**Hand-over after the visit: axis drive for a take-out robot**

The customer builds Cartesian robots that unload injection moulding machines. They buy their axis drives in series and want a right-angle servo gear motor with a pinion on its output, about 2,000 a year. It is a mid-priced product: price counts, but a stopped moulding machine costs them more.

What it must do:
- Carry 20 kg of payload at 1.5 m/s. Push with 350 N continuously and 1,250 N at peak, which is 45 Nm at the output. It reverses at every stroke, three shifts a day.
- With power off, hold 20 kg hanging from the rack, with twofold reserve. The customer balances the arm's own weight.
- Lose no more than 0.2 mm at the rack on reversal, when new.

What it must fit:
- A 15 mm carriage plate with an 80 mm bore and four M6 screws on a 100 mm circle. The drive hangs from this plate, and its pinion must pass through the bore.
- A module 2 rack, 20 degrees. Its pitch line is 36 mm from the output axis, and its middle is 33.5 mm from the mounting face.
- Room of 410 mm along the beam, 230 mm along the output and 230 mm in height. Mass up to 17 kg.
- Their amplifier: 400 V three-phase for an 800 W motor, inputs for a two-pole resolver and a temperature contact, and a 24 V, 1 A output that drops on a stop.

Halls reach 40 °C, with dust and oil mist: IP54, and no cooling air at the axis. All metal that can be touched must be earthed. Fitters cut the power and feedback cables, 5 to 10 mm thick, to length on site. A failed motor must come off while the gearbox stays on the carriage.

We have the usual drive maker's shop for machining, gear cutting, winding and assembly. Our suppliers cover forgings, castings of every sort, sheet metal, mouldings, extrusions, stampings, sintered parts, heat treatment and plating.

## Design

## From the rack back to the motor

The pitch line sits 36 mm from the output axis, so a module 2 pinion has 36 teeth.

- Peak: 1,250 N × 0.036 m = 45 Nm. Continuous: 350 N × 0.036 m = 12.6 Nm.
- Speed: 1.5 m/s / 0.036 m = 41.7 rad/s, or 398 rpm.
- Holding: 20 kg × 9.81 × 0.036 m = 7.1 Nm, doubled to 14.1 Nm.

An 800 W motor gives about 2.5 Nm at 3,000 rpm, and 7.5 Nm at threefold overload. A ratio of 6.75 turns that into 444 rpm. At an estimated 88% efficiency it gives 14.9 Nm continuously.

## Turning the corner in 410 mm

| Choice | Option | At the brief's limits | Verdict |
|---|---|---|---|
| Layout | Motor in line with the output | Motor body and cover 204 mm, pinion end 58 mm: 262 mm before any gears | Over 230 mm |
| | Motor along the beam | 207 mm along the output | Taken |
| Gears | Bevel pair, ten-tooth pinion, module 2 | Wheel 135 mm; output axis to end wall 81, to front bearing 71, motor from there 239: about 391 mm | Fits, but the wheel is 60 mm wider, and the housing's opening with it |
| | Four-start worm, 27-tooth wheel | Wheel 75 mm, unit 366 mm | Taken |
| Worm support | Own bearings and a coupling | Coupling about 35 mm, one more bearing with its wall about 15 mm: 416 mm | Over 410 mm |
| | Worm on the motor shaft | No added length, but overhung | Taken |
| Connection | Round plugs | Need cables made up beforehand | Fitters cut theirs on site |
| | Terminal box | Bare ends go into terminals | Taken |

## Worm and wheel

Centres are 50 mm and the axial module is 2.5. The wheel's pitch diameter is 67.5 mm and the worm's 32.5 mm. The lead angle is 17.1 degrees, which is efficient but can be driven backwards, so the axis needs a brake.

At 45 Nm the worm's thrust is 45 / 0.03375 = 1,333 N. A double-row angular-contact bearing in the front shield takes it both ways. The worm's middle hangs 65.5 mm in front of that bearing's middle. At the 15.4 mm relief behind the worm, 31.5 Nm of bending gives 88 MPa; 1,333 N × 16.25 mm = 21.7 Nm of it comes from the thrust. With torsion, and raised 2.1 times by estimate like the output shaft below, that makes 189 MPa against 400, a reserve of 2.1. I estimate 0.06 mm of deflection at the mesh at peak, still to be tested.

The worm is hardened and polished, and the wheel is phosphor bronze. The wheel's tooth spaces are ball-milled to the worm's envelope. This needs no hob matched to the worm, but at about half an hour a wheel it takes some 1,000 machine hours a year.

## An output that reverses at every stroke

A key alone would work loose, so wheel and pinion are shrunk on over their keys. The pinion is 76 mm over its tips and passes the 80 mm bore.

The tooth load at peak is 1,250 / cos 20° = 1,330 N. At the 17.4 mm relief beside the pinion, 27.5 mm from the middle of the teeth, it gives 70 MPa of bending. With 43 MPa of torsion that makes about 103 MPa combined, before the notch. The relief has a 0.8 mm radius for this reason.

The brake sits on the motor shaft, so a break here drops a hanging load, and I ask for a fatigue reserve of 1.5. Key, shrink fit and relief raise the stress about 2.1 times by estimate, to 216 MPa. 42CrMo4, bought tempered to 1,000 MPa, bears about 400 MPa of reversing stress when ground, so the 18 mm seat has a reserve of 1.9. A 16 mm seat would see 150 × 2.1 = 315 MPa and have only 1.3. The seal's track is 24 mm, so that the pinion keeps its shoulder.

The shaft runs in a 6203 in the housing and a 6005 in the output flange. One shim centres the wheel under the worm; the other leaves 0.04 mm of end play.

## Motor, brake and feedback

The stator bore is 56 mm and the stack 80 mm long, so 2.5 Nm asks for 2.5 / (2 × 0.000197 m³) = 6.3 kPa of shear at the gap, which is modest for a motor without a fan. Eighteen slots and six poles would cog; skewing the stack by one slot, 20 degrees, cancels that for 4.5% of the torque. The aluminium body is shrunk on the stack to carry heat to its fins, and a pin stops the stack turning if an overload loosens the fit.

The 4 Nm spring-applied brake holds 4 × 6.75 = 27 Nm at the output. The resolver sits between the rear bearing and the brake.

## Materials and processes at 2,000 a year

| Pieces | Material | Process | What it asks of the shape |
|---|---|---|---|
| Gear housing | A356 | Sand cast, milled | A core, as the oil room is wider than its 82 mm opening |
| Output flange | A356 | Sand cast, turned | Draft, stock on seats |
| Front and rear shields | A356 | Gravity die cast, turned | No undercuts as cast |
| Motor body | 6063-T6 | Extruded, sawn, bored | One section: fins, box land, rod channels |
| Rear cover, terminal base and hood | A380 | Die cast | Thin drafted walls |
| Output and rotor shafts | 42CrMo4 | Turned, ground | Reliefs at ground shoulders, hardened seal tracks |
| Worm, pinion | 16MnCr5 | Turned; pinion hobbed; hardened | Bores ground after hardening |
| Worm wheel | Phosphor bronze | Cast, turned, ball-milled | Throat round the worm |
| Rotor core | 11SMnPb30 | Sawn hexagon bar, milled | One flat per pole |
| Spacer, end washers | 11SMnPb30 | Turned | Bar work |
| Balance rings | Brass C360 | Turned | Metal to drill away |
| Bearing retainer | 6061-T6 | Turned, tapped | Bar work |
| Laminations | M400-50A | Stamped | 160 identical sheets |
| Gaskets | NBR | Die cut | Flat |

Bearings, seals, magnets, brake, resolver, terminals, glands and fasteners are bought.

## Sealing, earth and cables

Two lip seals, five O-rings, three gaskets and a pressed cap close the unit. Bare cast pads stop the gaskets at 23% squeeze and carry the earth to cover, base and hood.

Two M16 glands take the customer's cables. They stand 21 mm apart and measure 20 mm over everything, so each turns past the other. A 5 mm cable runs from the box to brake and resolver, with half a turn of slack so that the cover comes off before the plug is pulled.

## Assembly and motor exchange

The motor is closed by two screws at each end, so it can be phased and tested alone. The output shaft goes into the housing from the open side, followed by the output flange. The pinion is then shrunk on while the cap's bore is still open, so that the shaft can be backed. Then the whole motor screws its worm into mesh, and four tie rods hold it. Rear cover, terminal box and oil follow.

To exchange a motor, first prop any hanging load, as the brake leaves with the motor. Disconnect the cables, take off the rear cover and the four nuts, release the brake with a separate 24 V supply and turn the rotor to screw the worm out. The motor must move back 172 mm to clear the tie rods. The gearbox stays on the carriage.

## Check against the brief

- **Peak 45 Nm, 1,250 N:** missed by 1%. 7.5 × 6.75 × 0.88 = 44.6 Nm, or 1,240 N, and the efficiency is still to be tested. The winding needs more turns, about 2% to give 45 / (6.75 × 0.88) = 7.6 Nm at the same current, which takes as much off the top speed; their number must wait for that test, and the model below still has the old winding.
- **350 N continuous:** torque gives 412 N; temperature in a 40 °C hall without cooling air is to be tested.
- **1.5 m/s:** 1.68 m/s as now wound, or 1.65 with 2% more turns; to be checked once their number is fixed.
- **Holding 14.1 Nm:** met, 27 Nm.
- **Lost motion 0.2 mm:** to be tested. Worm 0.085, pinion 0.08 and end play 0.013 add up to 0.18 mm at nominal centres. That leaves 0.02 mm for the tolerance of the centres and the play of the bearings on both shafts. Both must be added up before release, and the worm's thread cut with less play if they take more.
- **Room:** met, 366 × 207 × 209 mm in 410 × 230 × 230 mm.
- **Mass 17 kg:** met, about 14 kg by estimate.
- **Carriage and rack:** met, with a 79.97 mm spigot, four M6 threads and teeth centred 33.5 mm from the face.
- **Amplifier:** met, 785 W of 800 W at 400 V, with a two-pole resolver and a thermal switch; the brake takes 0.8 A of 1 A.
- **Cables cut on site:** met, the glands take 5 to 10 mm and the terminals bare ends.
- **Motor exchange with the gearbox in place:** missed inside the 410 mm of room, which leaves about 52 mm behind the motor once its cover is off, where 172 mm are needed. It works only with the carriage run to a place that has them. Question to the customer: does every beam have such a place? Shorter rods wouldn't be enough, as the worm alone needs 115 mm.
- **Three shifts, reversing at every stroke:** to be tested, once bearing life and the wheel's wear have been calculated.
- **IP54 and earth bond:** to be tested.
- **Price:** not costed; it needs quotes from the shop and the suppliers.

Weak spots still open: the overhung worm, which needs a thicker shaft if its deflection spoils the tooth contact; contact pressure on the bronze, estimated at 395 MPa at peak against 425, which is too close for an estimate and asks for a full calculation, then a larger wheel or a stronger bronze if it fails; and the slow milling of the wheel, to be costed against a matched hob.

design.py (build123d, millimetres) builds the pieces and their assembly, and ends with product, the parts list, where each made piece names the folder of its shop programs. Its other words: bodies: what moves as one, the first standing still; joins: how the copies of a body hold; joints: a tree, each at 0 in the pose drawn; couples: gears, screws, belts and cables; cables: drawn only; order: each copy with the way it comes from, and how far; show: about six seconds of the product at work; stands: false if it is held, hung or bolted down; mounted: what a wall, door or bench holds; part_of: the larger machine; yearly: how many are made in a year; spec: the ratings, loads, sizes and flows of such a product; drives: what moves each axis; tools: tool points with their payload; tolerances: datums, sizes and fits that matter, by piece. Part 1 of 3:

FILE: design.py
"""Right-angle servo gear motor for one axis of a Cartesian robot: worm stage 6.75:1, brake, resolver and rack pinion."""

import math
from functools import cache

from build123d import *


# ---- Axes. x stations are measured from the output axis, y stations from the plane of the worm.
OUTPUT_Z = 70
CENTRES = 50
MOTOR_Z = OUTPUT_Z + CENTRES
SLIP = 0.03  # play of a spigot, on the diameter
TIGHT, WORM_FIT = 0.007, 0.012  # over the nominal diameter: k5 bearing seat, m5 under the keyed worm
CORE_FIT, STACK_FIT = 0.04, 0.09  # shrink fits of the core on its shaft and of the body on the stack
BALANCE_FIT = 0.07  # the brass rings outgrow their shaft when warm, so they are shrunk on tighter than the core
WHEEL_FIT, PINION_FIT = 0.03, 0.02  # the keyed hubs of the output are shrunk on, as their torque reverses; the pinion's bore is H6
KEYED = 0.01  # play of the brake's keyed hub, g6
EDGE_BREAK = 0.4  # on the machined rims that a hand meets
RING_SINK, RING_GROOVE_W = 3.1, 2.7  # groove of a 2 mm O-ring, under the bore's diameter: squeezed 22%, filled 75%
PITCH = {3: 0.5, 4: 0.7, 5: 0.8, 6: 1, 10: 1, 12: 1, 16: 1.5, 25: 1.5}
CLEAR = {3: 3.4, 4: 4.5, 5: 5.5, 6: 6.6}

# ---- Gear housing
CASE_END, CASE_TOP, CASE_BACK, CASE_HALF = 72, 83, 70, 37.5
CASE_CUT_TOP, CASE_CUT_FOOT, CASE_CUT_BACK, CASE_EDGE = 15, 5, 9, 1.5
CASE_DRAFT = 1.2
CASE_FOOT = OUTPUT_Z - CASE_HALF * math.tan(math.radians(CASE_DRAFT))  # the bottom rim
RECESS_HALF, RECESS_TOP, RECESS_FLOOR = 61.5, 72, 29.5
RIB_PITCH, END_GROOVE_DEPTH, TOP_GROOVE_DEPTH, RIB_SINK, GROOVE_FLOOR, GROOVE_LEAN = 9.7, 5, 4.2, 0.8, 5, 2.4
END_GROOVES, TOP_GROOVES, TOP_GROOVES_X = 8, 7, 4
BAND, END_BOSS_D, END_BOSS_DROP = 3.4, 19, 10
DOME_FOOT_D, DOME_EDGE_D, DOME_EDGE, DOME_CROWN = 124, 116, 36.5, 41
RING_D, RING_FACE, BOSS_D, CAP_FACE = 77, 44.5, 56, 47.5
LUG_FACE, LUG_INNER, LUG_OUTER, LUG_TIP_D = 42.5, 19, 13.5, 113
RIDGE_L, RIDGE_W, RIDGE_FACE, NECK_D, NECK_X = 68, 12.5, 32.5, 72, 52
BEAD_L, BEAD_W, BEAD_Y, BEAD_FACE = 62, 8, 64.5, 35
BREATHER_AT, BREATHER_SEAT = (-42, 55), 32
FLANGE_X, FLANGE_BACK, FLANGE_SIDE, FLANGE_BOW, FLANGE_CUT, FLANGE_COVE = 75, 85, 67.5, 73, 11, 6
ROD_SPAN = 92  # four tie rods on a circle of 130
FLANGE_HOLE_D, FLANGE_HOLE_AT = 4, (-52, 5)
ROOM_HALF, ROOM_TOP, ROOM_SIDE = 61, 72, 23.5  # oil room
SEAT_FACE, SEAT_D, OPENING_D = 40, 112, 82  # seat of the output flange
SEAT_SCREW_CIRCLE, NOSE_D, NOSE_BORE_X = 96, 56, 53
M6_THREAD, M6_DRILLED = 13, 16

# ---- Output train, y stations
OUT_FLANGE_D, OUT_FLANGE_BACK, OUT_FLANGE_FACE = 140, 66, 76
OUT_SPIGOT_D, OUT_SPIGOT_END, OUT_THREAD, OUT_HOLE_CIRCLE = 80, 79, 6, 100
BARREL_D, LOBE_D, INNER_SPIGOT_END, OUT_RING_Y, OUT_SCREW_Y, OUT_WELL_D = 88, 15, 31, 35.5, 69, 11
B6202, B6203, B6005, B3005 = (15, 35, 11), (17, 40, 12), (25, 47, 12), (25, 47, 16)
SEAL, MOTOR_SEAL, SEAL_LEAD = (24, 35, 7), (30, 40, 7), (21.5, 3.4)  # DIN 3760: shaft, bore, width; the lead-in's small diameter and length
NEAR_BEARING_Y, FAR_BEARING_Y = -36.5, 52
SHIM, END_PLAY = 0.5, 0.04  # both shims are picked from DIN 988 to measure: the near one centres the wheel under the worm, the far one leaves this play
CLIP_T, CLIP_GROOVE_W, CLIP_GROOVE_DEEP = 1.75, 1.85, 1.25  # DIN 472
WHEEL_BORE, WHEEL_HUB_D, WHEEL_HUB_L, WHEEL_W, WHEEL_D = 20, 34, 38, 20, 75
COLLAR_D, END_D, PINION_Y, PINION_L, PINION_RELIEF_R = 29, 18, 82, 40, 0.8
WHEEL_KEY, PINION_KEY, WORM_KEY, BRAKE_KEY = (6, 32, 3.5), (6, 32, 3.5), (5, 22, 3), (3, 12, 1.8)  # DIN 6885: width, length, depth in the shaft
PINION_MODULE, PINION_TEETH, PINION_W, PINION_HUB_D, PINION_BACKLASH = 2, 36, 25, 32, 0.08
END_WASHER_D, END_WASHER_T, LOCK_WASHER_T = 25, 6, 0.6

# ---- Worm stage
MODULE, STARTS, WHEEL_TEETH, PRESSURE_ANGLE = 2.5, 4, 27, 20  # in the worm's axial section, form ZA
BACKLASH, CROWN, TIP_GAP = 0.08, 0.02, 0.2 * MODULE  # the play comes off the worm's thread; the crown eases the wheel's flanks at its sides
RATIO = WHEEL_TEETH / STARTS
WHEEL_PITCH_D = MODULE * WHEEL_TEETH
WORM_PITCH_D = 2 * CENTRES - WHEEL_PITCH_D
LEAD = math.pi * MODULE * STARTS
ADDENDUM, ROOT_REACH = 0.8 * MODULE, 1.45  # the worm's stub thread leaves room for a full round root in the wheel
WORM_D, WORM_ROOT_D = WORM_PITCH_D + 2 * ADDENDUM, WORM_PITCH_D - 2 * (MODULE + TIP_GAP)
WORM_L, WORM_BORE, WORM_SHOULDER_D, WORM_RELIEF_R = 36, 16, 23, 0.6

# ---- Motor, x stations
BODY_X, REAR_X, REAR_FACE, REAR_HALF, REAR_CORNER = 89, 240, 247, 64, 6
FIN_REACH, FIN_PITCH, FINS, FIN_TIP, FIN_ROOT = 62.5, 7.2, 13, 1.4, 2.2
TUBE_D, LAND, LAND_HALF, CORNER_FIN_REACH, ROD_CHANNEL = 108, 56, 39, 70.5, 8
STATOR_D, STATOR_BORE, STACK_X, LAMINATIONS, LAMINATION_T, REAR_BORE = 100, 56, 125, 160, 0.5, 98
STACK_L, LAMINATION_D = LAMINATIONS * LAMINATION_T, STATOR_D + STACK_FIT
PIN_D, PIN_L, PIN_X, NOTCH_W, NOTCH_FLOOR = 4, 8, 185, 4.3, 47.7  # the pin that keys the stack to the body
SLOTS, SLOT_MOUTH, SLOT_NECK_R, SLOT_TOP_R, SLOT_FOOT_R, TOOTH_W, SLOT_CORNER = 18, 2.2, 29, 30.2, 41, 5, 1.5
SKEW = 360 / SLOTS  # the stack twists by one slot from end to end, so that the rotor doesn't cog
END_TURN_L, END_TURN_D, END_TURN_BORE, SWITCH_D, SWITCH_H = 19, 90, 60, 10, 5
POLES, CORE_AF, CORE_BORE, CORE_CHAMFER, MAGNET_W, MAGNET_T, MAGNET_D, BANDAGE_D = 6, 46, 26, 0.6, 22, 5, 54.2, 54.8
MAGNET_PLAY, BALANCE_D, BALANCE_T = 0.1, 52, 4
CENTRE_HOLE, THRUST_NUT, RESOLVER_NUT = (4, 2.6), (25, 38, 9), (12, 18, 6)  # the nuts: thread, outside, height
NOSE_X, NOSE_RING_X, FRONT_BEARING_X, ABUTMENT_D, SHIELD_FLOOR, SPIGOT_L, DISC_D, SHIELD_SCREW_CIRCLE = 54, 70, 57.5, 41, 91, 7, 122, 110
RETAINER_D, RETAINER_T, RETAINER_GAP, RETAINER_BORE, RETAINER_RING_X, RETAINER_CIRCLE = 78, 8, 0.2, 34, 85, 68
REAR_HUB_D, REAR_HUB_FOOT_D, REAR_HUB_X, REAR_BEARING_X, WAVE_GAP = 46, 60, 214.5, 216.5, 1.5
RESOLVER_X, RESOLVER_D, RESOLVER_L, RESOLVER_BORE, RESOLVER_HUB_L, RESOLVER_PLAY = 231.5, 37, 16, 12, 17, 0.02  # size 15
CLAMP_CIRCLE, CLAMP_HEEL, CLAMP_T, M3_THREAD, M3_DRILLED = 48, 0.5, 1.5, 7, 8
BRAKE_X, BRAKE_D, BRAKE_L, BRAKE_CIRCLE, BRAKE_BORE, BRAKE_HUB_L, BRAKE_SEAT_D, SHAFT_END = 255, 84, 26, 72, 44, 14, 10, 273
TOWER_D, TOWER_BORE, TOWER_END, TOWER_SLOT, BRAKE_THREAD, BRAKE_DRILLED = 89, 60, 257, 8, 10.5, 12  # the ring that carries the brake
PLUG_R, PLUG_SCREW_OFF, PLUG_THREAD, PLUG_DRILLED = 51.5, 13, 4.3, 5.1

# ---- Rear cover and terminal box
GASKET_T, GASKET_GAP = 1.5, 1.15
COVER_PAD_D, BOX_PAD_D, PAD_PLAY = 9.5, 7.5, 0.5  # bare pads under the screws stop the gaskets' squeeze and carry the earth
SPOT_DEEP, TOOTHED_T = 0.2, 0.5  # bare spot faces in the land under the base's pads; toothed washers
COVER_X = REAR_FACE + GASKET_GAP
COVER_L, COVER_FOOT, COVER_CORNER, COVER_WALL, COVER_SCREW_SPAN, COVER_DRAFT = 45.2, 5.6, 42, 3.4, 114, 1.2
CABLE_D, BUSH_D, BUSH_L, COVER_HOLE_Z, COVER_HOLE_OFF = 5, 7, 11, 30, 52.5
BUSH_SPOT_D, BUSH_SPOT_DEEP = 8, 4  # the spot face on which the cable hole's drill starts
BUSH_JUT, BUSH_BOSS_WALL, COVER_CORE_DRAFT = 1.5, 2, 1.6  # a boss inside keeps this wall round and under the spot face
COVER_END_T, P_CLIP_T, P_CLIP_REACH, P_CLIP_Y = 2.8, 1, 8, 32  # the clip that anchors the cable in the cover
BOX_X, BOX_SCREW_SPAN, BASE_HALF, BASE_T, GLAND_JUT = 204.5, 50, 32.5, 3.2, 3.5
HOOD_HALF, HOOD_H, HOOD_NOTCH, HOOD_WALL, HOOD_DRAFT, HOOD_EDGE, GLAND_WALL = 30.5, 27, 20.7, 2.5, 2, 1.4, 6.5
HOOD_EAR, EAR_FLOOR, EAR_WELL_D = 5.5, 2, 8.3
HOOD_BACK_WALL, HOOD_GLAND_D = 4.5, 10
GLAND_SPAN, GLAND_Z, HOOD_HOLE_Y, HOOD_HOLE_Z = 21, 14.5, 11, 11.5
GLAND_WALL_EDGE, GLAND_THREAD, GLAND_RING_T, GLAND_RING_GAP = 1.5, 8, 1.5, 1.15
GLAND_AF, GLAND_D = 18, 20  # nothing of a gland stands outside GLAND_D, so each turns past its neighbour
LEAD_HOLE_D, LEAD_HOLE_X, BASE_SCREWS = 12, 9, [(8, 23), (8, -23)]
BLOCK_Y, BLOCK_SCREW_SPAN, BOSS_H, EARTH_X = 13.5, 28, 3.5, -12
M4_THREAD, M4_DRILLED = 8.5, 10
SHIELD_THREAD, SHIELD_DRILLED = 10, 12.5
BASE_Z = MOTOR_Z + LAND + GASKET_GAP
HOOD_Z = BASE_Z + BASE_T + GASKET_GAP

UP = (Align.CENTER, Align.CENTER, Align.MIN)
DOWN = (Align.CENTER, Align.CENTER, Align.MAX)


def tan(degrees):
    return math.tan(math.radians(degrees))


def polar(radius, degrees):
    return radius * math.cos(math.radians(degrees)), radius * math.sin(math.radians(degrees))


def circle_of(diameter, count, start=0):
    return [polar(diameter / 2, start + 360 * k / count) for k in range(count)]


def square_of(span):
    return [(a * span / 2, b * span / 2) for a, b in ((1, 1), (-1, 1), (-1, -1), (1, -1))]


def broken(corners):
    """Corners (diameter, z) or (diameter, z, chamfer) of a turned outline, as plain points (diameter, z)."""
    points = []
    for k, (d, z, *cut) in enumerate(corners):
        for other in (corners[k - 1], corners[(k + 1) % len(corners)]) if cut else ():
            part = cut[0] / math.hypot((other[0] - d) / 2, other[1] - z)
            points.append((d + (other[0] - d) * part, z + (other[1] - z) * part))
        points += [] if cut else [(d, z)]
    return points


def outline(points, plane=Plane.XY):
    """A closed sketch through points (u, v), or (u, v, radius) where the corner is rounded."""
    area = sum(a[0] * b[1] - a[1] * b[0] for a, b in zip(points, [*points[1:], points[0]]))
    with BuildSketch(plane) as sketch:
        Polygon(*[p[:2] for p in (points if area > 0 else points[::-1])], align=None)
        for radius in {p[2] for p in points if len(p) > 2}:
            fillet([v for v in sketch.vertices() if any(p[2:] == (radius,) and math.dist(p[:2], (v.X, v.Y)) < 1e-5 for p in points)], radius)
    return sketch.sketch


def half_section(corners):
    """The sketch to revolve about Z, with chamfered corners."""
    return outline([(d / 2, z) for d, z in broken(corners)], Plane.XZ)


def cast_section(corners):
    """The sketch to revolve about Z, from corners (diameter, z) or (diameter, z, radius)."""
    return outline([(d / 2, *rest) for d, *rest in corners], Plane.XZ)


@cache
def tapped_hole(size, thread, drilled):
    """A blind tapped hole going down from z = 0."""
    core = size - PITCH[size]
    with BuildPart() as hole:
        revolve(half_section([(0, 0), (size, 0), (size, -thread), (core, -thread), (core, -drilled), (0, -drilled - core / 2 * tan(20))]), Axis.Z)
    return hole.part


def gear_section(module, teeth, backlash, tip_d):
    """Involute teeth across the axis, with a tooth on +X."""
    pitch_r, angle = module * teeth / 2, math.radians(PRESSURE_ANGLE)
    base_r, root_r, tip_r = pitch_r * math.cos(angle), pitch_r - 1.25 * module, tip_d / 2

    def half_tooth(r):
        roll = math.acos(min(base_r / r, 1))
        return math.degrees(math.pi / 2 / teeth - backlash / 2 / pitch_r + math.tan(angle) - angle - math.tan(roll) + roll)

    start_r = max(base_r, root_r + 0.3 * module)
    flank = [(root_r, half_tooth(start_r) + math.degrees(0.12 * module / root_r))] + [(r := start_r + (tip_r - start_r) * k / 6, half_tooth(r)) for k in range(7)]
    with BuildSketch() as sketch:
        with BuildLine():
            for k in range(teeth):
                middle, step = 360 * k / teeth, 360 / teeth
                rising, falling = ([polar(r, middle + side * a) for r, a in flank] for side in (-1, 1))
                Spline(*rising)
                ThreePointArc(rising[-1], polar(tip_r, middle), falling[-1])
                Spline(*falling[::-1])
                ThreePointArc(falling[0], polar(root_r, middle + step / 2), polar(root_r, middle + step - flank[0][1]))
        make_face()
    return sketch.sketch


def ring_groove(bore, middle):
    """The section of an O-ring's groove in a spigot that goes into this bore."""
    start, end = middle - RING_GROOVE_W / 2, middle + RING_GROOVE_W / 2
    return half_section([(bore - RING_SINK, start), (bore + 1, start), (bore + 1, end), (bore - RING_SINK, end)])


def keyway(bore, key):
    """Width of a hub's keyway, and how far it reaches from the axis."""
    return key[0], bore / 2 + key[0] - key[2] + 0.3


def key_seat(shaft_d, key, z):
    """The sketch on the floor of a key seat that opens towards +X."""
    with BuildSketch(Plane((shaft_d / 2 - key[2], 0, z), x_dir=(0, 0, 1), z_dir=(1, 0, 0))) as sketch:
        SlotOverall(key[1], key[0])
    return sketch.sketch


# ================================================================ gear housing
# Origin on the output axis in the parting plane; X towards the motor, Y up, Z towards the closed side.

SEAT_SCREWS = circle_of(SEAT_SCREW_CIRCLE, 4, 45)
RODS = square_of(ROD_SPAN)
WORM_AXIS = Axis((0, CENTRES, 0), (1, 0, 0))
NEAR_CLIP_Y = NEAR_BEARING_Y - SHIM - CLIP_T


def worm_plane(x):
    return Plane((x, CENTRES, 0), x_dir=(0, 0, -1), z_dir=(1, 0, 0))


def grooves(count, face, deep):
    """What a row of grooves takes out of the wall at Y = face, from the side face in to the parting band."""
    edge, flank = count * RIB_PITCH / 2, (RIB_PITCH - GROOVE_FLOOR) / 2
    points = [(edge + 2.5, face + 3), (-edge - 2.5, face + 3)]
    for k in range(count):
        left = k * RIB_PITCH - edge
        points += [(left, face - RIB_SINK + 0.8, 1)] if k else []
        points += [(left + flank, face - deep, 2.5), (left + RIB_PITCH - flank, face - deep, 2.5)]
    with BuildPart() as row:
        depth = CASE_HALF - BAND / 2
        extrude(outline(points, Plane.XY.offset(CASE_HALF)), depth / math.cos(math.radians(GROOVE_LEAN)), dir=(0, tan(GROOVE_LEAN), -1))
        mirror(about=Plane.XY)
    return row.part


def case_side(grow, z):
    """The housing's side outline at height z, grown by its draft."""
    end, top, foot, back = CASE_END + grow, CASE_TOP + grow, CASE_FOOT + grow, CASE_BACK + grow
    upper, lower, rear = (cut + grow * (1 - tan(22.5)) for cut in (CASE_CUT_TOP, CASE_CUT_FOOT, CASE_CUT_BACK))
    corners = [(upper - end, top), (-end, top - upper), (-end, lower - foot), (lower - end, -foot), (back - rear, -foot), (back, rear - foot)]
    return outline([*[(x, y, 3 + grow) for x, y in corners], (back, top)], Plane.XY.offset(z))


@cache
def case_block():
    """The case, drafted both ways from the parting."""
    with BuildPart() as block:
        loft([case_side(CASE_HALF * tan(CASE_DRAFT), 0), case_side(0, CASE_HALF)], ruled=True)
        fillet(block.edges().group_by(Axis.Z)[-1], CASE_EDGE)
        mirror(about=Plane.XY)
    return block.part


@cache
def motor_flange(stock):
    """The square flange with bowed sides, and the cove that blends it into the case."""
    side, short, grow = FLANGE_SIDE, FLANGE_SIDE - FLANGE_CUT, CASE_HALF * tan(CASE_DRAFT)
    with BuildPart() as flange:
        with BuildSketch(worm_plane(FLANGE_X - 2)) as face:
            with BuildLine():
                for a, b in ((1, 0), (0, 1), (-1, 0), (0, -1)):
                    at = [(a * u - b * v, b * u + a * v) for u, v in ((side, -short), (FLANGE_BOW, 0), (side, short), (short, side))]
                    ThreePointArc(*at[:3])
                    Line(*at[2:])
            make_face()
            fillet(face.vertices(), 8)
        extrude(amount=FLANGE_BACK + 6 - FLANGE_X)
        front, back, lean = FLANGE_X - grow, FLANGE_BACK + stock, 80 * tan(CASE_DRAFT)
        ridge = lean if stock else 0
        extrude(outline([(front, 0), (front + lean, 80), (back, 80), (back + ridge, 0), (back, -80), (front + lean, -80)], Plane.XZ), 150, both=True, mode=Mode.INTERSECT)
        top, foot = CASE_TOP - CENTRES, FLANGE_COVE + 2 - FLANGE_BOW + 1
        neck = [(0, top + grow), (CASE_HALF, top, CASE_EDGE), (CASE_HALF, foot, CASE_EDGE), (0, foot - grow), (-CASE_HALF, foot, CASE_EDGE), (-CASE_HALF, top, CASE_EDGE)]
        extrude(outline(neck, worm_plane(CASE_BACK - 6)), 12)
        fillet([e for e in flange.edges(Select.LAST) if front - 0.1 < e.center().X < FLANGE_X + 0.1 and abs(e.center().Z) < CASE_HALF + 0.1 and foot - 1 < e.center().Y - CENTRES < top + 1], FLANGE_COVE)
    return flange.part


@cache
def dome(foot):
    """Dome, ring and cap boss of the closed side, with four lugs blended into them."""
    with BuildPart() as side:
        revolve(cast_section([(0, foot), (DOME_FOOT_D + 9, foot), (DOME_FOOT_D - 0.5, RECESS_FLOOR + 0.4, 2.5), (DOME_EDGE_D, DOME_EDGE, 2.5), (RING_D + 3, DOME_CROWN, 1.5), (RING_D - 1, RING_FACE, 2),
                              (BOSS_D + 6, RING_FACE, 1.5), (BOSS_D, CAP_FACE, 2), (0, CAP_FACE)]), Axis.Z)
        with BuildPart(mode=Mode.PRIVATE) as lug:
            inner, outer, flare = RING_D / 2 - 3, LUG_TIP_D / 2 + 4, 4
            loft([outline([(inner, -LUG_INNER / 2 - more), (outer, -LUG_OUTER / 2 - more), (outer, LUG_OUTER / 2 + more), (inner, LUG_INNER / 2 + more)], Plane.XY.offset(z)) for more, z in ((flare, DOME_EDGE - 3), (0, LUG_FACE))])
            revolve(cast_section([(0, foot), (DOME_EDGE_D + 3, foot), (LUG_TIP_D, LUG_FACE), (0, LUG_FACE)]), Axis.Z, mode=Mode.INTERSECT)
            fillet([e for e in lug.edges().group_by(Axis.Z)[-1] if e.center().X > inner + 1], 1)
        with PolarLocations(0, 4, 45):
            add(lug.part)
        fillet([e for e in side.edges().filter_by(GeomType.BSPLINE) if DOME_EDGE + 1 < e.center().Z < DOME_CROWN - 1 and e.length > 15], 1.5)
    return side.part


@cache
def housing_outside(stock=0):
    """The gear housing's outer shape; stock is what the pattern adds to the faces that are machined."""
    with BuildPart() as case:
        add([case_block(), motor_flange(stock)])
        # A recess in each side
        with BuildPart(mode=Mode.PRIVATE) as recess:
            with BuildSketch(Plane.XY.offset(CASE_HALF)):
                with Locations((0, (RECESS_TOP - RECESS_HALF) / 2)):
                    RectangleRounded(2 * RECESS_HALF, RECESS_TOP + RECESS_HALF, 3.5)
            extrude(amount=RECESS_FLOOR - CASE_HALF, taper=4)
            fillet(recess.edges().group_by(Axis.Z)[0], 2)
            mirror(about=Plane.XY)
        add(recess.part, mode=Mode.SUBTRACT)
        # The seat of the motor bearing swells out of both recesses, and a ridge runs along the top of each
        with BuildPart(mode=Mode.PRIVATE) as swell:
            neck = [(NECK_X - 2, 0), (NECK_X - 2, 28), (NECK_X + 1, NECK_D / 2, 2), (RECESS_HALF + 2, NECK_D / 2), (RECESS_HALF + 2, 0)]
            revolve(outline([(x, CENTRES + r, *rest) for x, r, *rest in neck]), WORM_AXIS)
            with Locations((0, CENTRES, 0)):
                Box(160, 2 * (RECESS_TOP - CENTRES + 2), 100, mode=Mode.INTERSECT)
        foot = RECESS_FLOOR - 1
        with BuildPart(mode=Mode.PRIVATE) as ridge:
            with BuildSketch(Plane.XY.offset(foot)):
                with Locations((0, RECESS_TOP)):
                    RectangleRounded(RIDGE_L, 2 * RIDGE_W, 5)
            extrude(amount=RIDGE_FACE - foot, taper=15)
            fillet(ridge.edges().group_by(Axis.Z)[-1], 1.5)
            with Locations((0, RECESS_TOP + 2, 0)):
                Box(2 * RIDGE_L, 40, 100, align=(Align.CENTER, Align.MIN, Align.CENTER), mode=Mode.SUBTRACT)
        with BuildPart(mode=Mode.PRIVATE) as bead:
            with BuildSketch(Plane.XY.offset(RIDGE_FACE - 1)):
                with Locations((0, BEAD_Y)):
                    RectangleRounded(BEAD_L, BEAD_W, 3.5)
            extrude(amount=BEAD_FACE - RIDGE_FACE + 1, taper=20)
            fillet(bead.edges().group_by(Axis.Z)[-1], 2)
        add([swell.part, ridge.part, ridge.part.mirror(Plane.XY), dome(foot), bead.part])
        with Locations((*BREATHER_AT, foot)):
            Cone(9.5, 8 - 0.4 * stock, BREATHER_SEAT - foot + stock, align=UP)
        # Seat of the output flange
        revolve(cast_section([(0, -foot), (SEAT_D + 1.5, -foot), (SEAT_D, -SEAT_FACE), *[(SEAT_D - 0.2, -SEAT_FACE - stock)] * bool(stock), (0, -SEAT_FACE - stock)]), Axis.Z)
        # Cooling ribs on the top and the end wall, with a band along the parting and a round boss on it
        with BuildPart(mode=Mode.SUBTRACT):
            add(grooves(END_GROOVES, CASE_END, END_GROOVE_DEPTH), rotation=(0, 0, 90))
            with Locations(Plane((END_GROOVE_DEPTH + 1 - CASE_END, -END_BOSS_DROP, 0), z_dir=(-1, 0, 0))):
                Cone(END_BOSS_D / 2 + 1, END_BOSS_D / 2 - 1, 2 * END_GROOVE_DEPTH + 2, align=UP, mode=Mode.SUBTRACT)
            with Locations((TOP_GROOVES_X, 0)):
                add(grooves(TOP_GROOVES, CASE_TOP, TOP_GROOVE_DEPTH))
    return case.part


@cache
def oil_room():
    """What the sand core leaves hollow."""
    with BuildPart() as room:
        with Locations((0, (ROOM_TOP - ROOM_HALF) / 2)):
            Box(2 * ROOM_HALF, ROOM_TOP + ROOM_HALF, 2 * ROOM_SIDE)
        fillet(room.edges().filter_by(Axis.Z), 10)
        fillet(room.edges().group_by(Axis.Z)[0] + room.edges().group_by(Axis.Z)[-1], 4)
        revolve(cast_section([(56, ROOM_SIDE - 1), (108, ROOM_SIDE - 1), (102, 30.5, 3), (60, 35.5, 3)]), Axis.Z)
        with Locations(*[(x, y, -ROOM_SIDE - 1) for x, y in SEAT_SCREWS]):
            Cone(8, 6, 5.5, align=UP, mode=Mode.SUBTRACT)
        with Locations(worm_plane(NOSE_BORE_X + 2)):
            Cylinder(NECK_D / 2 - 2, 12, align=UP, mode=Mode.SUBTRACT)
    return room.part


def joint_faces(case):
    """The seat of the output flange, and the face that the motor stands on."""
    return case.faces().filter_by(Axis.Z).filter_by_position(Axis.Z, -SEAT_FACE - 0.1, 0.1 - SEAT_FACE)[0], case.faces().filter_by(Axis.X).sort_by(Axis.X)[-1]


def make_gear_housing():
    bore, groove_z = B6203[1], -NEAR_CLIP_Y
    with BuildPart() as housing:
        add(housing_outside())
        chamfer([e for face in joint_faces(housing.part) for e in face.edges()], EDGE_BREAK)
        add(oil_room(), mode=Mode.SUBTRACT)
        # Bore of the 6203 and the cap, with its circlip groove, in line with the opening for the wheel
        groove_d = bore + 2 * CLIP_GROOVE_DEEP
        revolve(half_section([(0, 0), (bore + 2, 0), (bore + 2, ROOM_SIDE), (bore, ROOM_SIDE + 1), (bore, groove_z - CLIP_GROOVE_W), (groove_d, groove_z - CLIP_GROOVE_W), (groove_d, groove_z), (bore, groove_z),
                              (bore, CAP_FACE - 0.6), (bore + 1.2, CAP_FACE), (0, CAP_FACE)]), Axis.Z, mode=Mode.SUBTRACT)
        revolve(half_section([(0, 0), (OPENING_D, 0), (OPENING_D, 1 - SEAT_FACE), (OPENING_D + 2, -SEAT_FACE), (0, -SEAT_FACE)]), Axis.Z, mode=Mode.SUBTRACT)
        with Locations(*[Location((x, y, -SEAT_FACE), (180, 0, 0)) for x, y in SEAT_SCREWS]):
            add(tapped_hole(6, M6_THREAD, M6_DRILLED), mode=Mode.SUBTRACT)
        with Locations((*BREATHER_AT, BREATHER_SEAT)):
            Cylinder(5, 14, align=DOWN, mode=Mode.SUBTRACT)
        # Bore for the front shield, the tie rods' threads, and the small hole between the near two
        with Locations(worm_plane(FLANGE_BACK)):
            Cylinder(NOSE_D / 2, FLANGE_BACK - NOSE_BORE_X, align=DOWN, mode=Mode.SUBTRACT)
            Cone(NOSE_D / 2, NOSE_D / 2 + 1, 1, align=DOWN, mode=Mode.SUBTRACT)
            with Locations(*RODS):
                Cylinder(2.5, 12, align=DOWN, mode=Mode.SUBTRACT)
            with Locations(FLANGE_HOLE_AT):
                Cylinder(FLANGE_HOLE_D / 2, 12, align=DOWN, mode=Mode.SUBTRACT)
    return housing.part


# ================================================================ output train
# Z runs along the output axis, from the plane of the worm; X is up.

OUT_HOLES = circle_of(OUT_HOLE_CIRCLE, 4)
FAR_SHOULDER = FAR_BEARING_Y + B6005[2] + SHIM + END_PLAY
OUT_SEAL_Y = OUT_SPIGOT_END - SEAL[2] - 0.5
OUT_FLOOR, OUT_THROAT, LEAD_IN = FAR_BEARING_Y - 3, 31, 0.8
OUT_SEAL_BORE = [(SEAL[1] + 2 * LEAD_IN, OUT_SPIGOT_END), (SEAL[1], OUT_SPIGOT_END - LEAD_IN), (SEAL[1], OUT_SEAL_Y), (OUT_THROAT, OUT_SEAL_Y)]
OUT_BEARING_BORE = [(B6005[1] + 2 * LEAD_IN, OUT_FLOOR), (B6005[1], OUT_FLOOR + LEAD_IN), (B6005[1], FAR_SHOULDER), (OUT_THROAT, FAR_SHOULDER)]


@cache
def output_flange_casting(stock=0):
    """Disc, barrel and four screw lobes; stock is added where the lathe cuts."""
    with BuildPart() as flange:
        rim, seat, face, spigot = OUT_FLANGE_D + 2 * stock, SEAT_FACE - stock, OUT_FLANGE_FACE + stock, OUT_SPIGOT_END + stock
        lean, pilot, floor = stock / 4, OPENING_D - SLIP + 2 * stock, OUT_FLOOR
        revolve(cast_section([(0, floor), (58, floor, 3), (68, INNER_SPIGOT_END - stock), (pilot - lean, INNER_SPIGOT_END - stock), (pilot, seat), (BARREL_D, seat), (BARREL_D + 1.4, OUT_FLANGE_BACK, 3),
                              (rim, OUT_FLANGE_BACK), (rim + lean, face), (OUT_SPIGOT_D - SLIP + 2 * stock + lean, face), (OUT_SPIGOT_D - SLIP + 2 * stock, spigot), (0, spigot)]), Axis.Z)
        with BuildPart(mode=Mode.PRIVATE) as lobe:
            with BuildSketch(Plane.XY.offset(OUT_FLANGE_BACK + 1)):
                with Locations((SEAT_SCREW_CIRCLE / 2 - 4, 0)):
                    SlotCenterToCenter(8, LOBE_D + 1.4)
            extrude(amount=seat - OUT_FLANGE_BACK - 1, taper=1.5)
        with PolarLocations(0, 4, 45):
            add(lobe.part)
    return flange.part


def make_output_flange():
    pilot, spigot = OPENING_D - SLIP, OUT_SPIGOT_D - SLIP
    with BuildPart() as flange:
        add(output_flange_casting())
        revolve(half_section([(0, OUT_SPIGOT_END), *OUT_SEAL_BORE, *OUT_BEARING_BORE[::-1], (0, OUT_FLOOR)]), Axis.Z, mode=Mode.SUBTRACT)
        rims = [e for e in flange.edges().filter_by(GeomType.CIRCLE) for d, z in ((pilot, INNER_SPIGOT_END), (spigot, OUT_SPIGOT_END), (OUT_FLANGE_D, OUT_FLANGE_FACE)) if abs(2 * e.radius - d) + abs(e.center().Z - z) < 0.01]
        chamfer(rims, LEAD_IN)
        chamfer(flange.edges().filter_by(GeomType.CIRCLE).group_by(SortBy.RADIUS)[-1].sort_by(Axis.Z)[0], EDGE_BREAK)
        revolve(ring_groove(OPENING_D, OUT_RING_Y), Axis.Z, mode=Mode.SUBTRACT)
        with Locations(Plane.XY.offset(OUT_FLANGE_FACE)):
            with Locations(*SEAT_SCREWS):
                CounterBoreHole(CLEAR[6] / 2, OUT_WELL_D / 2, OUT_FLANGE_FACE - OUT_SCREW_Y, OUT_FLANGE_FACE - SEAT_FACE)
            with Locations(*OUT_HOLES):  # tapped M6 for the carriage's screws, as the barrel leaves no room for nuts
                Cylinder(OUT_THREAD / 2, OUT_FLANGE_FACE - OUT_FLANGE_BACK + 2, align=DOWN, mode=Mode.SUBTRACT)
        mouths = flange.edges().filter_by(GeomType.CIRCLE).filter_by_position(Axis.Z, OUT_FLANGE_FACE - 0.1, OUT_FLANGE_FACE + 0.1)
        chamfer([e for e in mouths if e.radius < OUT_WELL_D], EDGE_BREAK)
    return flange.part


def relief(d, shoulder, way):
    """The grinding relief of a seat d at a shoulder, as corners in the order of rising z; the seat lies on the side way."""
    return [(d - 0.6, shoulder), (d - 0.6, shoulder + way * 1.4), (d, shoulder + way * 2.2)][::way]


OUT_SHAFT_END = PINION_Y + PINION_L - 0.5
PINION_KEY_Y = PINION_Y + PINION_L / 2
END_THREAD, END_DRILLED = 15, 18
TRACK_Y = FAR_BEARING_Y + B6005[2] + 2  # the seal's hardened track lies under the bearing seat, so no ring is pressed across it
OUTPUT_SHAFT = [(0, NEAR_BEARING_Y), (B6203[0] + TIGHT, NEAR_BEARING_Y, 0.8), (B6203[0] + TIGHT, 0.5 - WHEEL_HUB_L / 2), (WHEEL_BORE + WHEEL_FIT, 0.5 - WHEEL_HUB_L / 2, 0.5), *relief(WHEEL_BORE + WHEEL_FIT, WHEEL_HUB_L / 2, -1),
                (COLLAR_D, WHEEL_HUB_L / 2, 0.3), (COLLAR_D, FAR_BEARING_Y, 0.3), *relief(B6005[0] + TIGHT, FAR_BEARING_Y, 1), (B6005[0] + TIGHT, TRACK_Y, 0.5),
                *relief(SEAL[0], TRACK_Y, 1), (SEAL[0], PINION_Y - SEAL_LEAD[1]), (SEAL_LEAD[0], PINION_Y),
                *relief(END_D + PINION_FIT, PINION_Y, 1), (END_D + PINION_FIT, OUT_SHAFT_END, 0.8), (0, OUT_SHAFT_END)]


def make_output_shaft():
    with BuildPart() as shaft:
        revolve(half_section(OUTPUT_SHAFT), Axis.Z)
        fillet(shaft.edges().filter_by(GeomType.CIRCLE).filter_by_position(Axis.Z, PINION_Y - 0.1, PINION_Y + 0.1).sort_by(SortBy.RADIUS)[0], PINION_RELIEF_R)
        extrude(key_seat(WHEEL_BORE, WHEEL_KEY, 0), 5, mode=Mode.SUBTRACT)
        extrude(key_seat(END_D, PINION_KEY, PINION_KEY_Y), 5, mode=Mode.SUBTRACT)
        with Locations((0, 0, OUT_SHAFT_END)):
            add(tapped_hole(5, END_THREAD, END_DRILLED), mode=Mode.SUBTRACT)
    return shaft.part


THROAT_R = WORM_PITCH_D / 2 - MODULE
THROAT_HALF = math.sqrt(THROAT_R**2 - (CENTRES - WHEEL_D / 2) ** 2)
WHEEL_SIDE = [(WHEEL_BORE + 2 * LEAD_IN, WHEEL_HUB_L / 2), (WHEEL_HUB_D - 1, WHEEL_HUB_L / 2), (WHEEL_HUB_D, WHEEL_HUB_L / 2 - 0.5), (WHEEL_HUB_D, WHEEL_W / 2),
              (WHEEL_D - 4, WHEEL_W / 2), (WHEEL_D, WHEEL_W / 2 - 2), (WHEEL_D, THROAT_HALF)]


def hub_bore(bore, key, z):
    """The sketch of a hub's bore and keyway."""
    width, reach = keyway(bore, key)
    with BuildSketch(Plane.XY.offset(z)) as sketch:
        Circle(bore / 2)
        Rectangle(reach, width, align=(Align.MIN, Align.CENTER))
    return sketch.sketch


def space_floor(z):
    """How near the wheel's axis the worm's tips come, at z from its middle plane."""
    return CENTRES - math.sqrt((WORM_D / 2) ** 2 - z**2)


def wheel_flank(radius, z, side):
    """The point (x, y) on one flank of the tooth space on +X: the furthest that the worm's thread sweeps to that side as the pair rolls."""
    reach = math.acos((CENTRES - math.sqrt((WORM_D / 2 + TIP_GAP) ** 2 - z**2)) / radius)

    def swept(turn):
        below, along = CENTRES - radius * math.cos(turn), radius * math.sin(turn)
        half = LEAD / STARTS / 4 - (math.hypot(z, below) - WORM_PITCH_D / 2) * tan(PRESSURE_ANGLE) + CROWN * (2 * z / WHEEL_W) ** 2
        thread = LEAD * math.atan2(z, below) / math.tau + side * half
        return side * (turn + (thread - along) / (WHEEL_PITCH_D / 2))

    return polar(radius, side * math.degrees(max(swept(reach * k / 100) for k in range(-100, 101))))


@cache
def tooth_space():
    """One tooth space, which wraps the worm: two flanks and a round root, lofted across the face."""
    with BuildPart() as space:
        for z in [(WHEEL_W + 1) * k / 10 for k in range(-5, 6)]:
            floor = space_floor(z)
            radii = [floor + (WHEEL_D / 2 + 0.3 - floor) * k / 8 for k in range(9)]
            left, right = ([Vector(wheel_flank(r, z, side)) for r in radii] for side in (-1, 1))
            with BuildSketch(Plane.XY.offset(z)):
                with BuildLine():
                    add([Edge.make_spline(flank, parameters=list(range(len(radii)))) for flank in (left, right[::-1])])
                    Line(left[-1], right[-1])
                    Bezier(right[0], *[low + (low - high).normalized() * ROOT_REACH for low, high, *_ in (right, left)], left[0])
                make_face()
        loft()
    return space.part


def make_worm_wheel():
    # The flanks are the worm's envelope and bear on lines across the face; they are ball-milled on a dividing head, not plunge-hobbed
    hub = WHEEL_HUB_L / 2
    space = tooth_space()
    with BuildPart() as wheel:
        with BuildSketch(Plane.XZ):
            with BuildLine():
                Polyline(*[(d / 2, z) for d, z in WHEEL_SIDE[::-1]], (WHEEL_BORE / 2, hub - LEAD_IN), (WHEEL_BORE / 2, LEAD_IN - hub), *[(d / 2, -z) for d, z in WHEEL_SIDE])
                ThreePointArc((WHEEL_D / 2, -THROAT_HALF), (CENTRES - THROAT_R, 0), (WHEEL_D / 2, THROAT_HALF))
            make_face()
        revolve(axis=Axis.Z)
        with PolarLocations(0, WHEEL_TEETH, 180 / WHEEL_TEETH):
            add(space, mode=Mode.SUBTRACT)
        extrude(hub_bore(WHEEL_BORE, WHEEL_KEY, -hub), WHEEL_HUB_L, mode=Mode.SUBTRACT)
    return wheel.part


SPACER_Y = NEAR_BEARING_Y + B6203[2]
SPACER_L = -WHEEL_HUB_L / 2 - SPACER_Y
SPACER = [(B6203[0] + 0.1, 0, 0.3), (23, 0), (23, 1), (28, 2.5), (28, SPACER_L, 0.3), (B6203[0] + 0.1, SPACER_L, 0.3)]


def make_wheel_spacer():
    with BuildPart() as spacer:
        revolve(half_section(SPACER), Axis.Z)
    return spacer.part


PINION_D = PINION_MODULE * (PINION_TEETH + 2)
PINION = [(END_D, 0, 0.5), (PINION_HUB_D, 0, 0.5), (PINION_HUB_D, PINION_L - PINION_W), (PINION_D, PINION_L - PINION_W, 0.6), (PINION_D, PINION_L, 0.6), (END_D, PINION_L, 0.5)]


def make_pinion():
    with BuildPart() as pinion:
        revolve(half_section(PINION), Axis.Z)
        extrude(gear_section(PINION_MODULE, PINION_TEETH, PINION_BACKLASH, PINION_D + 0.4), PINION_L, mode=Mode.INTERSECT)
        extrude(hub_bore(END_D, PINION_KEY, 0), PINION_L, mode=Mode.SUBTRACT)
    return pinion.part


END_WASHER = [(CLEAR[5], 0), (END_WASHER_D, 0), (END_WASHER_D, END_WASHER_T, 0.8), (CLEAR[5], END_WASHER_T)]


def make_end_washer():
    with BuildPart() as washer:
        revolve(half_section(END_WASHER), Axis.Z)
    return washer.part


# ================================================================ rotor
# Z runs along the motor from the output axis; Y is up.

WORM_END = -WORM_L / 2
WORM_GAP = LEAD / STARTS / 2 + BACKLASH  # axial width of the groove on the pitch line
WORM = [(WORM_BORE, WORM_END, LEAD_IN), (WORM_D, WORM_END, 2), (WORM_D, WORM_L / 2, 2), (WORM_BORE, WORM_L / 2, LEAD_IN)]


def groove_width(d):
    return WORM_GAP + (d - WORM_PITCH_D) * tan(PRESSURE_ANGLE)


def make_worm():
    # Right hand, four starts, straight flanks in the axial section; after the quench they are lapped and polished to Ra 0.4, not thread-ground
    mouth = WORM_D + 0.6
    groove = outline([(d / 2, side * groove_width(d) / 2) for d, side in ((WORM_ROOT_D, -1), (mouth, -1), (mouth, 1), (WORM_ROOT_D, 1))], Plane.XZ)
    with BuildPart() as turn:
        sweep(groove, Edge.make_helix(LEAD, LEAD, WORM_PITCH_D / 2), is_frenet=True)
    with BuildPart() as worm:
        revolve(half_section(WORM), Axis.Z)
        for start in range(STARTS):
            for z in (-LEAD, 0):
                add(Location((0, 0, z), (0, 0, 360 * start / STARTS)) * turn.part, mode=Mode.SUBTRACT, clean=False)
        extrude(hub_bore(WORM_BORE, WORM_KEY, WORM_END), WORM_L, mode=Mode.SUBTRACT)
    return worm.part


def thread_relief(size, start, end):
    """The run-out of a thread that ends at start, as corners in the order of rising z."""
    root = size - 1.5 * PITCH[size]
    return [(size, start), (root, start + 0.75 * PITCH[size]), (root, end)]


STACK_END = STACK_X + STACK_L
SHAFT_START, FRONT_BEARING_END = WORM_END + 0.5, FRONT_BEARING_X + B3005[2]
THRUST_NUT_X, RESOLVER_NUT_X = FRONT_BEARING_X - THRUST_NUT[2], RESOLVER_X + RESOLVER_HUB_L
RESOLVER_END = RESOLVER_X + RESOLVER_L
HUB_END = BRAKE_X + BRAKE_HUB_L
BRAKE_KEY_X = BRAKE_X + BRAKE_HUB_L / 2
BRAKE_GROOVE = (9.6, HUB_END, 1.1)  # DIN 471: root, from, width
ROTOR_SHAFT = [(0, SHAFT_START), (WORM_BORE + WORM_FIT, SHAFT_START, 0.8), *relief(WORM_BORE + WORM_FIT, WORM_L / 2, -1), (WORM_SHOULDER_D, WORM_L / 2, 0.3),
               (WORM_SHOULDER_D, THRUST_NUT_X - 2), (THRUST_NUT[0], THRUST_NUT_X - 1), *thread_relief(THRUST_NUT[0], FRONT_BEARING_X - 2.5, FRONT_BEARING_X + 0.5),
               (B3005[0] + TIGHT, FRONT_BEARING_X + 1.7), *relief(B3005[0] + TIGHT, FRONT_BEARING_END, -1), (MOTOR_SEAL[0], FRONT_BEARING_END, 0.8),
               (MOTOR_SEAL[0], STACK_X - BALANCE_T, 0.3), *relief(CORE_BORE + CORE_FIT, STACK_X - BALANCE_T, 1), (CORE_BORE + CORE_FIT, STACK_END + BALANCE_T), (20, STACK_END + BALANCE_T + 4), (20, REAR_BEARING_X, 0.3),
               *relief(B6202[0] + TIGHT, REAR_BEARING_X, 1), (B6202[0] + TIGHT, RESOLVER_X, 0.4), (RESOLVER_BORE - RESOLVER_PLAY, RESOLVER_X), (RESOLVER_BORE - RESOLVER_PLAY, RESOLVER_NUT_X - 2.5),
               (10.6, RESOLVER_NUT_X - 2.5), (10.6, RESOLVER_NUT_X - 0.7), (RESOLVER_NUT[0], RESOLVER_NUT_X), (RESOLVER_NUT[0], BRAKE_X, 0.5),
               (BRAKE_SEAT_D - KEYED, BRAKE_X), (BRAKE_SEAT_D - KEYED, SHAFT_END, 0.7), (0, SHAFT_END)]


def make_rotor_shaft():
    root, start, width = BRAKE_GROOVE
    with BuildPart() as shaft:
        revolve(half_section(ROTOR_SHAFT), Axis.Z)
        fillet(shaft.edges().filter_by(GeomType.CIRCLE).filter_by_position(Axis.Z, WORM_L / 2 - 0.1, WORM_L / 2 + 0.1).sort_by(SortBy.RADIUS)[0], WORM_RELIEF_R)
        revolve(half_section([(root, start), (BRAKE_SEAT_D + 1, start), (BRAKE_SEAT_D + 1, start + width), (root, start + width)]), Axis.Z, mode=Mode.SUBTRACT)
        extrude(key_seat(WORM_BORE, WORM_KEY, 0), 5, mode=Mode.SUBTRACT)
        extrude(key_seat(BRAKE_SEAT_D, BRAKE_KEY, BRAKE_KEY_X), 4, mode=Mode.SUBTRACT)
        with Locations(Location((0, 0, SHAFT_START), (180, 0, 0))):
            add(tapped_hole(5, END_THREAD, END_DRILLED), mode=Mode.SUBTRACT)
    return shaft.part


POCKET_W, POCKET_FLOOR, MAGNET_L = MAGNET_W + MAGNET_PLAY, MAGNET_D / 2 - MAGNET_T, STACK_L / 2 - MAGNET_PLAY


def make_rotor_core():
    with BuildPart() as core:  # solid hexagon bar; a channel in each flat locates the magnets of one pole
        with BuildSketch():
            RegularPolygon(CORE_AF / 2, POLES, major_radius=False)
            Circle(CORE_BORE / 2, mode=Mode.SUBTRACT)
            with PolarLocations(POCKET_FLOOR, POLES, 90):
                Rectangle(MAGNET_T, POCKET_W, align=(Align.MIN, Align.CENTER), mode=Mode.SUBTRACT)
        extrude(amount=STACK_L)
        chamfer(core.edges().filter_by(GeomType.CIRCLE), CORE_CHAMFER)
    return core.part


BALANCE_BORE = CORE_BORE + CORE_FIT - BALANCE_FIT
BALANCE_RING = [(BALANCE_BORE, 0, 0.4), (BALANCE_D, 0, 0.3), (BALANCE_D, BALANCE_T, 0.3), (BALANCE_BORE, BALANCE_T, 0.4)]


def make_balance_ring():
    with BuildPart() as disc:  # closes the magnets' channels; the finished rotor is balanced to G2.5 by drilling into both rings
        revolve(half_section(BALANCE_RING), Axis.Z)
    return disc.part


# ================================================================ stator, body and shields

def slot_outline(inset=0):
    """One stator slot along +X between parallel teeth; with an inset, the copper in it."""
    def half(u):
        return u * tan(180 / SLOTS) - (TOOTH_W / 2 + inset) / math.cos(math.pi / SLOTS)

    mouth = [] if inset else [(STATOR_BORE / 2 - 1.5, SLOT_MOUTH / 2), (SLOT_NECK_R, SLOT_MOUTH / 2)]
    side = [*mouth, (SLOT_TOP_R + inset, half(SLOT_TOP_R + inset)), (SLOT_FOOT_R - inset, half(SLOT_FOOT_R - inset), SLOT_CORNER)]
    return [(u, -v, *r) for u, v, *r in side] + side[::-1]


def skew(x):
    """How far the stack is turned at station x; its notch stands on top under the pin."""
    return SKEW * (x - PIN_X) / STACK_L


def make_stator_lamination():
    with BuildPart() as sheet:
        with BuildSketch():
            Circle(LAMINATION_D / 2)
            Circle(STATOR_BORE / 2, mode=Mode.SUBTRACT)
            slot = outline(slot_outline())
            with PolarLocations(0, SLOTS):
                add(slot, mode=Mode.SUBTRACT)
            with Locations((0, NOTCH_FLOOR)):  # over a tooth; it rides on the stacking jig's helical key, and later takes the body's pin
                Rectangle(NOTCH_W, PIN_L, align=(Align.CENTER, Align.MIN), mode=Mode.SUBTRACT)
        extrude(amount=LAMINATION_T)
    return sheet.part

FIN_ROWS = [FIN_PITCH * (k - (FINS - 1) / 2) for k in range(FINS)]
BOX_SCREWS = square_of(BOX_SCREW_SPAN)
SHIELD_SCREWS = circle_of(SHIELD_SCREW_CIRCLE, 2, 45)  # two at each end make the motor a closed unit before it meets the gearbox


def body_section():
    """Corner points of the extrusion, anticlockwise: fins on both sides and below, the land on top, a channel for each tie rod."""
    tip, root = FIN_TIP / 2, FIN_ROOT / 2

    def fin_tip(v):
        return [(FIN_REACH - 0.4, v - tip), (FIN_REACH, v - tip + 0.4), (FIN_REACH, v + tip - 0.4), (FIN_REACH - 0.4, v + tip)]

    def fins():
        points = fin_tip(FIN_ROWS[0])
        for below, above in zip(FIN_ROWS, FIN_ROWS[1:]):
            middle = (below + above) / 2
            floor = max(math.sqrt((TUBE_D / 2) ** 2 - middle**2), FIN_REACH - 14)
            points += [(floor + 1.2, below + root), (floor, middle - 1.2), (floor, middle + 1.2), (floor + 1.2, above - root), *fin_tip(above)]
        return points

    def diagonal(along, across):
        return (along - across) / math.sqrt(2), (along + across) / math.sqrt(2)

    def corner(before, after):
        """From the last fin of one face, which stands at before, round the rod's channel to the first fin of the next."""
        inner, outer, rod = ROD_CHANNEL / 2, ROD_CHANNEL / 2 + FIN_TIP, ROD_SPAN / math.sqrt(2)
        spread = outer * math.sqrt(2)
        floor = [diagonal(rod - inner * math.cos(a), inner * math.sin(a)) for a in (math.pi * (k / 6 - 0.5) for k in range(7))]
        lip = [(CORNER_FIN_REACH - 0.4, outer), (CORNER_FIN_REACH, outer - 0.4), (CORNER_FIN_REACH, inner + 0.4), (CORNER_FIN_REACH - 0.4, inner)]
        return [(before + root + spread, before + root), *[diagonal(u, -v) for u, v in lip], *floor, *[diagonal(u, v) for u, v in lip[::-1]], (after + root, after + root + spread)]

    def quarter(points, turns):
        for _ in range(turns):
            points = [(-v, u) for u, v in points]
        return points

    land = [*fin_tip(-LAND_HALF), (LAND, root - LAND_HALF), (LAND, LAND_HALF - root), *fin_tip(LAND_HALF)]
    last = FIN_ROWS[-1]
    faces = [fins() + corner(last, LAND_HALF), land + corner(LAND_HALF, last), fins() + corner(last, last), fins() + corner(last, last)]  # the fins below
    return [p for turns, face in enumerate(faces) for p in quarter(face, turns)]


def land_voids():
    """Two hollows under the shoulders of the land."""
    return [[(side * u, v) for u, v in ((29.5, 53), (29.5, 45.5), (32.5, 43.3), (36.5, 45.5), (36.5, 53))] for side in (1, -1)]


BODY_L = REAR_X - BODY_X


def make_motor_body():
    with BuildPart() as body:
        extrude(outline(body_section()), BODY_L)
        for void in land_voids():
            extrude(outline(void), BODY_L, mode=Mode.SUBTRACT)
        stop = STACK_END - BODY_X
        revolve(half_section([(0, 0), (STATOR_D + 1.2, 0), (STATOR_D, 0.6), (STATOR_D, stop), (REAR_BORE, stop), (REAR_BORE, BODY_L - 0.6), (REAR_BORE + 1.2, BODY_L), (0, BODY_L)]), Axis.Z, mode=Mode.SUBTRACT)
        with Locations(Plane((0, LAND, BOX_X - BODY_X), x_dir=(0, 0, 1), z_dir=(0, 1, 0))):
            with Locations(*BOX_SCREWS, *BASE_SCREWS):
                add(tapped_hole(4, M4_THREAD, M4_DRILLED), mode=Mode.SUBTRACT)
                Cylinder((BOX_PAD_D + PAD_PLAY) / 2, SPOT_DEEP, align=DOWN, mode=Mode.SUBTRACT)
            for x, d in ((LEAD_HOLE_X, LEAD_HOLE_D), (PIN_X - BOX_X, PIN_D)):
                with Locations((x, 0)):
                    Cylinder(d / 2, 10, align=DOWN, mode=Mode.SUBTRACT)
        with Locations(*[Location((x, y, z), (flip, 0, 0)) for x, y in SHIELD_SCREWS for z, flip in ((0, 180), (BODY_L, 0))]):
            add(tapped_hole(4, SHIELD_THREAD, SHIELD_DRILLED), mode=Mode.SUBTRACT)
    return body.part


SHIELD_END, FRONT_RING_X, REAR_RING_X = BODY_X + SPIGOT_L, BODY_X + SPIGOT_L / 2, REAR_X - SPIGOT_L / 2
RETAINER_SCREWS = circle_of(RETAINER_CIRCLE, 4)
SUNK_HEAD = 9  # ISO 10642 M4
FRONT_SHIELD_OUTSIDE = [(NOSE_D - SLIP, NOSE_X, 1), (NOSE_D - SLIP, FLANGE_BACK), (DISC_D, FLANGE_BACK, 0.4), (DISC_D, BODY_X, 0.4), (STATOR_D - SLIP, BODY_X), (STATOR_D - SLIP, SHIELD_END, 0.6)]
FRONT_SHIELD_INSIDE = [(92, SHIELD_END), (88, SHIELD_FLOOR), (B3005[1], SHIELD_FLOOR, 1), (B3005[1], FRONT_BEARING_X), (ABUTMENT_D, FRONT_BEARING_X), (ABUTMENT_D, NOSE_X)]


def make_front_shield():
    with BuildPart() as shield:
        revolve(half_section(FRONT_SHIELD_OUTSIDE + FRONT_SHIELD_INSIDE), Axis.Z)
        for bore, middle in ((NOSE_D, NOSE_RING_X), (STATOR_D, FRONT_RING_X)):
            revolve(ring_groove(bore, middle), Axis.Z, mode=Mode.SUBTRACT)
        with Locations(*[Location((x, y, FLANGE_BACK), (180, 0, 0)) for x, y in SHIELD_SCREWS + RETAINER_SCREWS]):
            CounterSinkHole(CLEAR[4] / 2, SUNK_HEAD / 2, SHIELD_FLOOR - FLANGE_BACK, 90)
    return shield.part


RETAINER_X = SHIELD_FLOOR + RETAINER_GAP  # the flange stands off the shield, so that its screws clamp the bearing's outer ring
RETAINER_END = RETAINER_X + RETAINER_T
MOTOR_SEAL_X = RETAINER_END - MOTOR_SEAL[2] - 0.5
RETAINER_OUTSIDE = [(B3005[1] - SLIP, FRONT_BEARING_END, 0.5), (B3005[1] - SLIP, RETAINER_X), (RETAINER_D, RETAINER_X, 0.4), (RETAINER_D, RETAINER_END, 0.4)]
RETAINER_INSIDE = [(MOTOR_SEAL[1], RETAINER_END, LEAD_IN), (MOTOR_SEAL[1], MOTOR_SEAL_X), (RETAINER_BORE, MOTOR_SEAL_X), (RETAINER_BORE, FRONT_BEARING_END + 4), (ABUTMENT_D, FRONT_BEARING_END)]


def make_bearing_retainer():
    with BuildPart() as retainer:  # clamps the thrust bearing and carries the motor's oil seal
        revolve(half_section(RETAINER_OUTSIDE + RETAINER_INSIDE), Axis.Z)
        revolve(ring_groove(B3005[1], RETAINER_RING_X), Axis.Z, mode=Mode.SUBTRACT)
        with Locations(*[(x, y, RETAINER_X) for x, y in RETAINER_SCREWS]):
            Cylinder(2, RETAINER_T, align=UP, mode=Mode.SUBTRACT)
    return retainer.part


COVER_SCREWS = square_of(COVER_SCREW_SPAN)
BRAKE_SCREWS = circle_of(BRAKE_CIRCLE, 3, 60)
CLAMP_SCREWS = circle_of(CLAMP_CIRCLE, 3, 60)
PLUG_SCREW = (PLUG_R, PLUG_SCREW_OFF)
WAVE_FLOOR = REAR_BEARING_X + B6202[2] + WAVE_GAP
REAR_SPIGOT_X, REAR_SPIGOT_BORE, SHAFT_HOLE = REAR_X - SPIGOT_L, 88, 26
REAR_BEARING_BORE = [(B6202[1] + 2 * LEAD_IN, REAR_HUB_X), (B6202[1], REAR_HUB_X + LEAD_IN), (B6202[1], WAVE_FLOOR), (SHAFT_HOLE, WAVE_FLOOR)]
# The resolver sits in the shield itself, next to the bearing; the brake stands behind it, with its steel friction plate between
TOWER_INSIDE = [(BRAKE_D + 0.9, TOWER_END), (BRAKE_D + 0.1, TOWER_END - 0.4), (BRAKE_D + 0.1, BRAKE_X), (TOWER_BORE, BRAKE_X), (TOWER_BORE, REAR_FACE),
                (RESOLVER_D + 1, REAR_FACE), (RESOLVER_D, REAR_FACE - 0.5), (RESOLVER_D, RESOLVER_X), (SHAFT_HOLE, RESOLVER_X)]
